We sell polishing slurry to laboratories that do the last polish on specimens.
We need a hand-held squeeze bottle to ship, store and dispense it: 200,000 a year.

1. Hold 473 mL (16 US fl oz), with at least 5% air space on top so that the slurry can be shaken up.
2. The slurry is 0.05 µm silica and alumina in water, pH 8.5 to 10.5, 1.1 to 1.3 g/mL. No metal may touch it. Store and use are at 5 to 35 °C.
3. Shut, the bottle stands in a storage pocket 70 mm square and 225 mm high.
4. The empty pack weighs 45 g at most.
5. The user opens and shuts it with one hand, with no more than 25 N to open. Nothing comes off to be put down or lost. It must last 300 openings.
6. A squeeze of 50 N or less gives at least 1 mL. The bottle then recovers its shape by itself. Nothing hangs in the stream.
7. Dried slurry forms hard crumbs that scratch specimens. The outlet, and everything round it that slurry can reach, must wipe clean.
8. Shut, it doesn't leak at 0.2 bar gauge.
9. The neck suits our filling line, which is set for SPI 24-410: thread 23.47 to 23.88 mm across its crests and 21.34 to 21.74 mm at its root, neck height 16.03 to 16.79 mm, pitch 3.175 mm, bore at least 13.11 mm. The line tightens closures to between 1.1 and 2.0 N·m.
10. Open and empty, it stands on a 10° slope without tipping.
11. The user can see how much is left. We need a printed area of at least 160 × 65 mm.
12. Empty packs are rinsed and recycled, so the bottle must open at the neck by hand.

**Design reasoning**

**What the brief sets**

Three loads matter.

- Capping: 2.0 N·m on the thread, at a friction of 0.2, presses the closure on the rim with 2,000 / (0.25 × 11.3 + 0.2 × 9.8) ≈ 420 N. At 1.1 N·m it is about 230 N.
- Pressure: 0.2 bar is 0.02 MPa. In a 0.8 mm wall of 30.6 mm mean radius, that is 0.02 × 30.6 / 0.8 ≈ 0.8 MPa, which is small for any bottle plastic.
- The hand: the wall must dent under 50 N and spring back. This and the empty mass set the wall, not the pressure.

**A body for the pocket and the hand**

| Body diameter | Result |
|---|---|
| 55 mm | 473 mL stands 211 mm high. With 16.4 mm of neck and 5.6 mm of closure above the rim, that is 233 mm: too tall |
| 70 mm | Short, but fills the pocket, with no room for the label or a bulging wall |
| 62 mm | 198 mm to the rim and 203.6 mm overall, with about 4 mm free on each side |

I take 62 mm. The bottle holds about 507 mL to the brim, so 34 mL of air stays above the fill. The level lies near 167 mm, below the shoulder's curve. The shoulder slopes at 16°, so slurry runs to the neck when the bottle is tipped.

The material is unpigmented HDPE. It bears mild alkali, springs back and shows the level. LDPE is about a third as stiff, so the same grip would push out about three times as much, which is hard to dose. PET is clear, but alkali attacks it slowly.

The wall is 0.8 mm and the empty pack about 38 g. A 1.0 mm wall adds about 7 g and uses up the 45 g.

The base stands on a ring 48 mm across, with its middle pushed up 3 mm. This lifts the pinch weld clear of the bench.

**Shutting the outlet with one thumb**

| Closure | One hand | Dried slurry |
|---|---|---|
| Plain screw cap | No, and it comes off | Collects in the thread |
| Push-pull spout | Yes | Collects in the sliding gap, next to the stream |
| Hinged lid with a plug | Yes | Spout stands free to be wiped |

The hinged lid wins. Skirt, deck, spout, hinge and lid are one PP moulding, so nothing can be lost.

The orifice is 3 mm. At the same pressure a 6 mm hole passes four times as much, which is hard to dose. A 1.5 mm hole passes a quarter and blocks more easily. The spout stands 1.7 mm proud of an open deck. Three short posts locate the lid's rim, instead of a full ring that would hold a puddle.

**Catch, plug and hinge**

At 0.2 bar the pressure lifts the plug with only 0.02 × 7.1 mm² ≈ 0.14 N. The catch is therefore sized for the thumb.

- Catch: an 18° bead inside the lid's rim sits under a barb on the front post, with 0.25 mm of engagement. It leads in at 24° and holds at 34°. The thumb pushes about 33 mm from the hinge and the bead is 32 mm from it, so there is almost no leverage and the engagement sets most of the opening force. At 0.33 mm and 41° I estimate 21 N, and 0.1 mm more gives about 27 N, a miss even before the plug's pull. At a friction of 0.2 the gentler angle takes 0.78 times the force, so the catch needs 21 × 0.25 / 0.33 × 0.78 ≈ 12 N, or 17 N with 0.1 mm more. The price is a lid that snaps shut less firmly.
- Thumb flat: a flat on the skirt bares 1.5 mm of the lid's front edge.
- Plug: moulded at 3.07 mm for the 3 mm orifice, so 0.07 mm tight. It seals over about 0.6 mm, above a tapered tip that finds the hole. It is solid, because the 1.9 mm bore of a hollow plug can't be wiped. Spout and solid plug together yield only 0.7 times as much as with a hollow one, so 0.07 mm grips as hard as 0.1 mm would: 0.07 / 3 × 1,300 / 3.1 ≈ 10 MPa. At a friction of 0.2 the plug pulls 0.2 × 10 × π × 3 × 0.6 ≈ 11 N, which is 11 × 18.5 / 33 ≈ 6 N at the thumb. The lid is only about 0.7 mm thick above the plug and will sink there, but inside the dimple in its top.
- Hinge: a web 0.3 mm thick and 6 mm wide, folded to a 0.5 mm radius. Its surface stretches by 0.15 / 0.5 = 30%. PP survives this as a living hinge, which is why the cap isn't HDPE. The lid's lug beside the web is solid, about 2 mm thick: a cored one would hold slurry, and a slight sink mark does no harm.

A snap-over strap would hold the lid open, but adds thin bands and gaps beside the outlet. I use the plain web. The lid swings to 180° and stays roughly where it is pushed.

**Sealing on the neck**

The neck takes mid-range sizes: 23.7 mm at the crests, 21.5 mm at the root and 16.4 mm high. About three turns engage, where a stock 410 neck has one and a half. The skirt stops about 1.5 mm above the shoulder, so the tightening force goes into the seal.

A hard sealing lip moulded into the cap would save a piece, but it needs a closely round blown bore. A foam ring forgives more. It is 1.5 mm thick and squeezed by about 0.5 mm, which takes up a rim that is 0.1 mm out of flat.

The rim's land runs from 17.5 to 21.5 mm across, an area of 122 mm². At 420 N it carries 3.4 MPa. The neck wall is therefore a solid 2 mm under the land and behind the thread, and thins to 1.1 mm below, where the clamping force has ended.

**Pieces and how they are made**

| Piece | Material | Process | What it asks of the shape |
|---|---|---|---|
| Bottle | HDPE | Extrusion blow moulding; a blow pin sizes the neck bore | Parting through the axis, rounded corners, raised weld |
| Cap | PP | Injection moulding, lid open flat | 0.6° of draft on the skirt, unscrewing core, slide for the thumb flat and barb, bead short enough to strip |
| Liner | Closed-cell PE foam, about 0.4 g/mL | Die cutting from strip | One thickness, plain ring |
| Label | PP film, acrylic adhesive | Die cutting, then rolled on | Straight wall only, rounded corners |

At 200,000 a year, moulds for bottle and cap are justified. Foam strip and adhesive film are bought as stock. There are no bought mechanisms.

The label is 178 × 76 mm. The wall is 195 mm round, so a strip about 17 mm wide stays bare for reading the level.

**Order of assembly**

1. Fold the lid shut while the hinge is still warm.
2. Push the liner into the cap, up to the deck.
3. Fill the bottle, keeping the rim dry.
4. Screw the cap on with 1.1 to 2.0 N·m.
5. Roll the label on.

**Check against the brief**

| Need | Verdict |
|---|---|
| 1. 473 mL and 5% air | Met: 34 mL of air, 7% |
| 2. Slurry, no metal | Met: polyolefins only in contact, and PE and PP both serve at 5 to 35 °C |
| 3. Pocket | Met: about 62.3 mm over the label, 203.6 mm high |
| 4. Empty mass 45 g | Met: about 38 g |
| 5. One hand, 25 N, 300 openings | Missed at the limits. Estimated 12 N for the catch and 6 N for the plug, so 18 N, or 23 N with 0.1 mm more engagement. With the tightest plug as well, it is 17 + 11 = 28 N and misses. Before release the catch must be cut so that its engagement stays under 0.28 mm at its greatest, which gives 14 + 11 = 25 N, and both must be measured on the first mouldings. Hinge life is untested |
| 6. 1 mL at 50 N, clear stream | To be tested: estimated 1.3 mL at 40 N. The user must push the lid well back, as nothing locks it open. The same test must show that the wall recovers by itself and that the lid stays out of the stream; if it doesn't, the hinge needs a hold-open |
| 7. Wipes clean | Missed in small places: the hollow under the barb and the gaps at the hinge need rinsing. For the buyer: may they be rinsed instead of wiped? |
| 8. Tight at 0.2 bar | To be tested, at plug and liner |
| 9. SPI 24-410 neck | Sizes met: all in range, bore 17.5 mm. Not shown for 2.0 N·m: the stress that 420 N puts in the thread and the cap's 1.2 mm deck must be worked out before release |
| 10. 10° slope | Met: centre of mass about 110 mm up and 1 mm off centre, so atan(23 / 110) ≈ 12° |
| 11. Level and print | Met: bare strip, 178 × 76 mm label |
| 12. Opens at the neck | To be tested: the cap unscrews, but the torque that frees it after capping at 2.0 N·m and storage isn't known, nor whether a hand can give it |

Four weak spots remain.

- The plug's fit needs plug and orifice each held to about ±0.025 mm, and the plug's grip relaxes with time. Within those limits it is 0.02 to 0.12 mm tight. A solid plug also shrinks more as it cools, so its size in the mould must be set from first mouldings.
- The lid's 0.27 mm bead is deep for stripping from the mould, at 2% of the rim's radius. First mouldings must show that it comes off clean.
- The seal relies on the neck being packed solid. A first bottle must be cut open to confirm the 2 mm wall.
- The liner's squeeze depends on a firm foam. I expect 27 to 40%, still to be measured.

Still open, and not in the model below:

- The limit of 0.28 mm on the catch's engagement: to be set before release.
- The stress in the thread and the deck at 2.0 N·m: to be worked out before release.
- A catch and hinge that wipe clean: to be worked out if the buyer says no to rinsing. The cap's release waits for that word.

design.py (build123d, millimetres) builds the pieces and their assembly, and ends with product, the parts list, where each made piece names the folder of its shop programs. Its other words: bodies: what moves as one, the first standing still; joins: how the copies of a body hold; joints: a tree, each at 0 in the pose drawn; flexible: thin and springy; order: each copy with the way it comes from, and how far; show: about six seconds of the product at work; comes_out: pulls right out; in_place: wound, tied or threaded where it sits; limbs: a latch, tab or flap that bends as part of its piece; yearly: how many are made in a year; spec: the ratings, loads, sizes and flows of such a product; fills: oil, gas, sand, potting or vacuum in a vessel, not drawn.

FILE: design.py
"""16 fl oz squeeze bottle for CMP polishing slurry, with a one-piece flip-top cap."""
import math

from build123d import *


# Bottle
BODY_D, BODY_H = 62, 198
HEEL_R, SHOULDER_R, SHOULDER_SLOPE = 7, 4, 16
WALL = 0.8
STAND_D, PUSH_UP_D, PUSH_UP, BASE_R = 44, 20, 3, 6  # lifts the pinch weld off the bench

# Neck finish SPI 24-410, 8 threads an inch
NECK_T, NECK_E, NECK_H, NECK_S, PITCH = 23.7, 21.5, 16.4, 1.2, 3.175
THREAD_D = 23.88  # the finish's limit size: every neck lies under it, and every cap over
THREAD_PLAY = 0.35  # running clearance on the diameter
THREAD_L, FLANK, NECK_R = 10, 0.6, 1.5
NECK_I = 17.5  # straight bore, sized by the blow pin: a solid wall of 2 under the land and the thread
ROOT_WALL = 1.1  # below the thread, where the cap's clamping force ends, the wall is blown free
THREAD_TOP = BODY_H - NECK_S - FLANK
THREAD_END = THREAD_TOP - THREAD_L

# Liner: a push fit above the cap's thread, squeezed by the bottle's rim
LINER_D, LINER_BORE, LINER_T, SQUEEZE = 24.2, 16, 1.5, 0.5

# Cap body: z = 0 at the skirt's lower edge, hinge toward +y
SKIRT_D, SKIRT_H, DRAFT = 27.4, 17.6, 0.6
RIBS, RIB_R, RIB_H = 48, 0.7, 0.25
CAP_T, CAP_E = NECK_T + THREAD_PLAY, NECK_E + THREAD_PLAY  # root and crest of the SPI 24-410 closure
DECK_T, ROOT_R, MOUTH, THREAD_RELIEF = 1.2, 0.3, 0.5, 2
SPOUT_D, ORIFICE_D, SPOUT_H, LEAD_IN = 5, 3, 1.7, 0.25
SNAP_D, POST_T, POST_ARC = 26.6, 1.3, 24  # three posts on the open deck fit the lid's rim
FRONT, REAR_POSTS = -90, (45, 135)  # the rear posts hold the lid on the front one, the catch
BARB, RAMP, HOLD = 0.27, 0.6, 0.4  # the catch leads in at 24 degrees and holds at 34
BEAD_ARC = 18  # the lid's bead is shorter than the catch, and strips from the mould
POST_H = 2 * RAMP + HOLD
THUMB_H = 8  # a flat on the skirt bares 1.5 of the lid's front edge
CAP_DEPTH = SKIRT_H - DECK_T
CAP_Z = BODY_H + LINER_T - SQUEEZE - CAP_DEPTH
CAP_TURN, CAP_OFF = -21, 5 * 360

# Lid and living hinge
LID_D, LID_H, LID_EDGE_R, LID_TAPER, CROWN = 29.6, 3.4, 1.8, 0.1, 0.8
DIMPLE_R, DIMPLE = 20, 0.3
HINGE_Y, HINGE_W, LUG_W, LUG_H, LUG_R = 18.5, 6, 8.5, 2.3, 0.5
LID_T = 1
GUSSETS, GUSSET_T, GUSSET_H, GUSSET_PITCH = 3, 1.2, 3, 2.4  # under the body's lug
PLUG_D, PLUG_LEAD = 3.07, 0.8  # as moulded, 0.07 tight in the orifice
WEB_T, WEB_R = 0.3, 0.5
SEAM = 0.02  # a gap drawn where the shut lid really touches the body
WEB_L = math.pi * WEB_R
LUG_GAP = WEB_R - WEB_T / 2
HINGE_Z = SKIRT_H + SEAM / 2
LID_SWING, LID_OPEN = 180, 160  # as moulded (there is no stop), and about where the open lid rests

# Label
LABEL_Z, LABEL_H = 62, 76
LABEL_L, LABEL_T, LABEL_R = 178, 0.15, 3
LABEL_WRAP = math.degrees(LABEL_L / ((BODY_D + LABEL_T) / 2))

HEIGHT = CAP_Z + SKIRT_H + LID_H
CAP_PLACE = Location((0, 0, CAP_Z), (0, 0, CAP_TURN))
HINGE = Axis((0, HINGE_Y, HINGE_Z), (-1, 0, 0)).located(CAP_PLACE)
UPRIGHT = (Align.CENTER, Align.CENTER, Align.MIN)


def corner(sketch, at):
    return sketch.vertices().sort_by_distance(at)[0]


def bottle_form(inside=False):
    """The bottle as a solid, or the room inside it."""
    wall, root_wall = (WALL, ROOT_WALL) if inside else (0, 0)
    r, neck, crest = BODY_D / 2 - wall, NECK_E / 2 - root_wall, NECK_T / 2
    slope = math.radians(SHOULDER_SLOPE)
    push_up, stand, heel = (PUSH_UP_D / 2, PUSH_UP + wall), (STAND_D / 2, wall), (r, wall)
    shoulder, root = [(x, BODY_H - NECK_H - (x - NECK_E / 2) * math.tan(slope) - t / math.cos(slope))
                      for x, t in ((r, wall), (neck, root_wall))]
    mouth = [(NECK_I / 2, THREAD_END + FLANK), (NECK_I / 2, BODY_H)] if inside else [(neck, BODY_H)]
    with BuildPart() as form:
        with BuildSketch(Plane.XZ) as section:
            Polygon((0, PUSH_UP + wall), push_up, stand, heel, shoulder, root, (neck, THREAD_END - FLANK), *mouth,
                    (0, BODY_H), align=None)
            fillet(corner(section, push_up), BASE_R + wall)
            fillet(corner(section, stand), BASE_R - wall)
            fillet(corner(section, heel), HEEL_R - wall)
            fillet(corner(section, shoulder), SHOULDER_R - wall)
            fillet(corner(section, root), NECK_R + root_wall)
            if not inside:  # the thread as a plain band at its crests
                Polygon((neck, THREAD_END - FLANK), (crest, THREAD_END), (crest, THREAD_TOP),
                        (neck, THREAD_TOP + FLANK), align=None)
        revolve()
    return form.part


def make_bottle():
    with BuildPart() as bottle:
        add(bottle_form())
        add(bottle_form(inside=True), mode=Mode.SUBTRACT)
    return bottle.part


def hinge_lug(height):
    """A lug from the cap's side to the web, above the hinge axis at z = 0."""
    root = math.sqrt((SKIRT_D / 2) ** 2 - (LUG_W / 2) ** 2)
    with BuildPart() as lug:
        with BuildSketch(Plane.XY.offset(LUG_GAP)):
            with BuildLine():
                sides = Polyline((LUG_W / 2, root), (HINGE_W / 2, HINGE_Y), (-HINGE_W / 2, HINGE_Y), (-LUG_W / 2, root))
                RadiusArc(sides @ 1, sides @ 0, SKIRT_D / 2)
            make_face()
        extrude(amount=height - LUG_GAP)
        with BuildSketch(Plane.YZ), Locations((HINGE_Y - ROOT_R, LUG_GAP + WEB_T)):  # blend into the web
            RectangleRounded(height, height, ROOT_R, align=Align.MIN)
        extrude(amount=LUG_W, both=True, mode=Mode.SUBTRACT)
        fillet(lug.edges().group_by(Axis.Z)[-1].sort_by(Axis.Y)[-1], LUG_R)
    return lug.part


def arc_start(angle, arc):
    """The upright plane on the deck where an arc that is centred on this angle begins."""
    return Plane.XZ.shift_origin((0, 0, SKIRT_H)).rotated((0, 0, angle - arc / 2))


def bead_line(r, foot=0):
    """The bead inside the lid's rim, and the hollow that takes it under the catch's barb, from the deck up."""
    return [(r, foot), (r - BARB, RAMP), (r, RAMP + HOLD)]


def cap_body():
    flare = SKIRT_H * math.tan(math.radians(DRAFT))
    skirt, thread, snap, spout, orifice = SKIRT_D / 2, CAP_T / 2, SNAP_D / 2, SPOUT_D / 2, ORIFICE_D / 2
    spout_root, liner_seat = (spout, 0), (thread, -DECK_T)
    with BuildPart() as body:
        with BuildSketch(Plane.XZ.shift_origin((0, 0, SKIRT_H))) as section:
            Polygon((orifice, -DECK_T), (orifice, SPOUT_H - LEAD_IN), (orifice + LEAD_IN, SPOUT_H),  # orifice
                    (spout - LEAD_IN, SPOUT_H), spout_root,  # spout
                    (skirt + flare, 0), (skirt, -SKIRT_H),  # deck and skirt
                    (thread + MOUTH, -SKIRT_H), (thread, MOUTH - SKIRT_H), liner_seat,  # thread SPI 24-410
                    align=None)
            fillet([corner(section, at) for at in (spout_root, liner_seat)], ROOT_R)
        revolve()
        with PolarLocations(skirt + RIB_H - RIB_R, RIBS):  # grip ribs
            Cone(RIB_R, RIB_R + flare, SKIRT_H, rotation=(0, 0, 180), align=UPRIGHT)
        with BuildSketch(Plane.YZ), Locations((0, SKIRT_H)):  # thumb flat
            Polygon((-snap, 0), (-LID_D / 2, 0), (-skirt - flare - RIB_H, -THUMB_H), align=None)
        extrude(amount=skirt, both=True, mode=Mode.SUBTRACT)
        for angle in (FRONT, *REAR_POSTS):
            face = bead_line(snap) if angle == FRONT else [(snap, 0), (snap, RAMP + HOLD)]
            with BuildSketch(arc_start(angle, POST_ARC)):
                Polygon((snap - POST_T, 0), *face, (snap - BARB, POST_H), (snap - POST_T + LEAD_IN, POST_H), align=None)
            revolve(revolution_arc=POST_ARC)
        with Locations((0, 0, HINGE_Z)):
            add(hinge_lug(LUG_GAP + DECK_T).mirror(Plane.XY))
        for place in GridLocations(GUSSET_PITCH, 0, GUSSETS, 1):
            with BuildSketch(Plane.YZ.offset(place.position.X)), Locations((0, HINGE_Z - LUG_GAP - DECK_T)):
                Polygon((snap, 0), (snap, -GUSSET_H), (skirt + DECK_T, -GUSSET_H), (HINGE_Y - ROOT_R - LUG_R, 0),
                        align=None)
            extrude(amount=GUSSET_T / 2, both=True)
    return body.part


def cap_lid(plug_d):
    """The lid, where it lies when shut."""
    snap, plug = SNAP_D / 2 + SEAM, plug_d / 2
    crown, edge = (0, LID_H), (LID_D / 2 - LID_TAPER, LID_H - CROWN)
    ceiling, cove, plug_root = (0, LID_H - LID_T), (snap, POST_H + LEAD_IN), LID_H - LID_T / 2
    with BuildPart() as lid:
        with BuildSketch(Plane.XZ.shift_origin((0, 0, SKIRT_H + SEAM))) as section:
            with BuildLine():  # dome and rim
                Polyline(cove, (snap, 0), (LID_D / 2, 0), edge)
                TangentArc(crown, edge, tangent=(1, 0))
                TangentArc(ceiling, cove, tangent=(1, 0))
                Line(crown, ceiling)
            make_face()
            fillet(corner(section, edge), LID_EDGE_R)
            fillet(corner(section, cove), LID_EDGE_R - LID_T)
            # solid plug, which wipes clean
            Polygon((0, 0), (plug - LEAD_IN, 0), (plug, PLUG_LEAD), (plug, plug_root), (0, plug_root), align=None)
            with Locations((0, LID_H - DIMPLE + DIMPLE_R)):
                Circle(DIMPLE_R, mode=Mode.SUBTRACT)
        revolve()
        with BuildSketch(arc_start(FRONT, BEAD_ARC)):  # bead, at the catch only
            Polygon(*bead_line(snap, SEAM), align=None)
        revolve(revolution_arc=BEAD_ARC)
        with Locations((0, 0, HINGE_Z)):
            add(hinge_lug(LUG_H))
    return lid.part


def make_cap():
    """Shut: the web is folded, the catch holds the lid's bead and the orifice squeezes the plug."""
    with BuildPart() as cap:
        add(cap_body())
        add(cap_lid(ORIFICE_D - 2 * SEAM))  # plug and spout really share the squeeze
        with BuildSketch(Plane.YZ), Locations((HINGE_Y, HINGE_Z)):
            Circle(WEB_R + WEB_T / 2)
            Circle(LUG_GAP, mode=Mode.SUBTRACT)
            Rectangle(LUG_H, LUG_H, align=(Align.MAX, Align.CENTER), mode=Mode.SUBTRACT)
        extrude(amount=HINGE_W / 2, both=True)
    return cap.part


def open_cap():
    """The same cap as it is moulded, with the web flat."""
    with BuildPart() as cap:
        add(cap_body())
        add(cap_lid(PLUG_D).rotate(Axis((0, HINGE_Y + WEB_L / 2, HINGE_Z), (-1, 0, 0)), LID_SWING))
        with Locations((0, HINGE_Y + WEB_L / 2, HINGE_Z - WEB_R)):
            Box(HINGE_W, WEB_L, WEB_T)
    return cap.part


def make_liner():
    with BuildPart() as liner:
        with BuildSketch():
            Circle(LINER_D / 2)
            Circle(LINER_BORE / 2, mode=Mode.SUBTRACT)
        extrude(amount=LINER_T)
    return liner.part


def make_label():
    with BuildPart() as label:
        with BuildSketch(Plane.XZ), Locations((BODY_D / 2, 0)):
            Rectangle(LABEL_T, LABEL_H, align=Align.MIN)
        revolve(revolution_arc=LABEL_WRAP)
        for angle, side in ((0, Align.MIN), (LABEL_WRAP, Align.MAX)):  # round corners at both ends
            with BuildSketch(Plane.YZ.rotated((0, 0, angle))):
                Rectangle(2 * LABEL_R, 3 * LABEL_H)
                RectangleRounded(LABEL_L, LABEL_H, LABEL_R, align=(side, Align.MIN), mode=Mode.SUBTRACT)
            extrude(amount=BODY_D, mode=Mode.SUBTRACT)
    return label.part


if __name__ == "__main__":
    assembly = Compound(children=[
        Location((0, 0, 0)) * make_bottle(),  # Bottle-1
        CAP_PLACE * make_cap(),  # Cap-1
        Location((0, 0, BODY_H - SQUEEZE)) * make_liner(),  # Liner-1
        Location((0, 0, LABEL_Z), (0, 0, 270 - LABEL_WRAP / 2)) * make_label(),  # Label-1
    ])

product = {
    "name": "CMP slurry squeeze bottle, 16 fl oz",
    "yearly": 200000,
    "pieces": {
        # The bottle is unpigmented and translucent, and looks white from the slurry in it
        "Bottle": {"folder": "bottle", "material": "HDPE", "finish": "#e2e2de plastic",
                   "threads": [{"male": True, "d": THREAD_D, "root": NECK_E, "crest": NECK_T, "pitch": PITCH,
                                "from": [0, 0, THREAD_END], "to": [0, 0, THREAD_TOP]}]},
        # Both threads are named by the limit size d; each tool is cut to its own root and crest
        "Cap": {"folder": "cap", "material": "PP", "finish": "white plastic",
                "threads": [{"male": False, "d": THREAD_D, "root": CAP_T, "crest": CAP_E, "pitch": PITCH,
                             "from": [0, 0, MOUTH], "to": [0, 0, CAP_DEPTH - THREAD_RELIEF]}]},
        "Liner": {"folder": "liner", "material": "foam", "finish": "white plastic"},  # closed-cell PE, 0.4 g/mL
        "Label": {"folder": "label", "material": "PP", "finish": "white plastic", "flexible": True},
    },
    "bodies": {"bottle": ["Bottle-1", "Label-1"], "cap": ["Cap-1", "Liner-1"]},
    "joins": [["Label-1", "Bottle-1", "glue"],  # the label's own pressure-sensitive acrylic coat
              ["Liner-1", "Cap-1", "press"]],  # 0.15 tight, and kept in by the thread's crest
    "joints": [{"name": "unscrew", "type": "screw", "on": "bottle", "moves": "cap", "at": [0, 0, CAP_Z],
                "axis": [0, 0, 1], "pitch": PITCH, "range": [0, CAP_OFF], "comes_out": True}],
    # The lid folds on a living hinge, which yields and stays where it is pushed
    "limbs": [{"name": "lid", "of": "Cap-1", "box": [[-LID_D, -LID_D, HINGE_Z], [LID_D, LID_D, HINGE_Z + 2 * LID_H]],
               "at": HINGE.position, "axis": HINGE.direction, "range": [0, LID_SWING]}],
    "order": [
        {"put": ["Bottle-1"]},
        {"group": "closure", "steps": [{"put": ["Cap-1"]}, {"put": ["Liner-1"], "from": [0, 0, -1], "travel": 25}]},
        {"put": ["@closure"], "from": [0, 0, 1], "travel": 25},  # screwed on after filling
        {"put": ["Label-1"], "in_place": "wound"},  # comes flat and is rolled on to the wall
    ],
    "show": [
        {"move": {"lid": LID_OPEN}, "seconds": 1.5},
        {"move": {"lid": 0}, "seconds": 1.5},
        {"move": {"unscrew": CAP_OFF}, "seconds": 2},
        {"move": {"unscrew": 0}, "seconds": 1.5},
    ],
    "fills": [{"in": "Bottle-1", "of": "water", "litres": 0.473}],
    "spec": {
        "size": [BODY_D, BODY_D, HEIGHT],
        "grams": 510,  # with water; 38 empty and 606 with slurry
        "mates": [["Bottle-1", "SPI 24-410 neck"], ["Cap-1", "SPI 24-410 closure"]],
        "wetted": ["Bottle-1", "Cap-1", "Liner-1"], "meets": ["silica and alumina slurry, pH 8.5 to 10.5"],
        "bar": 0.2, "range_c": [5, 35],
        "loads": [{"in": "Bottle-1", "bar": 0.2}, {"joint": "unscrew", "newton_metres": 2}],
        "flows": [{"of": "water", "bar": 0.2, "in": [0, 0, BODY_H - NECK_H], "out": [0, 0, HEIGHT + 1],
                   "open": {"lid": LID_OPEN}, "shut": {"lid": 0}, "bore": 2.8}],
    },
}
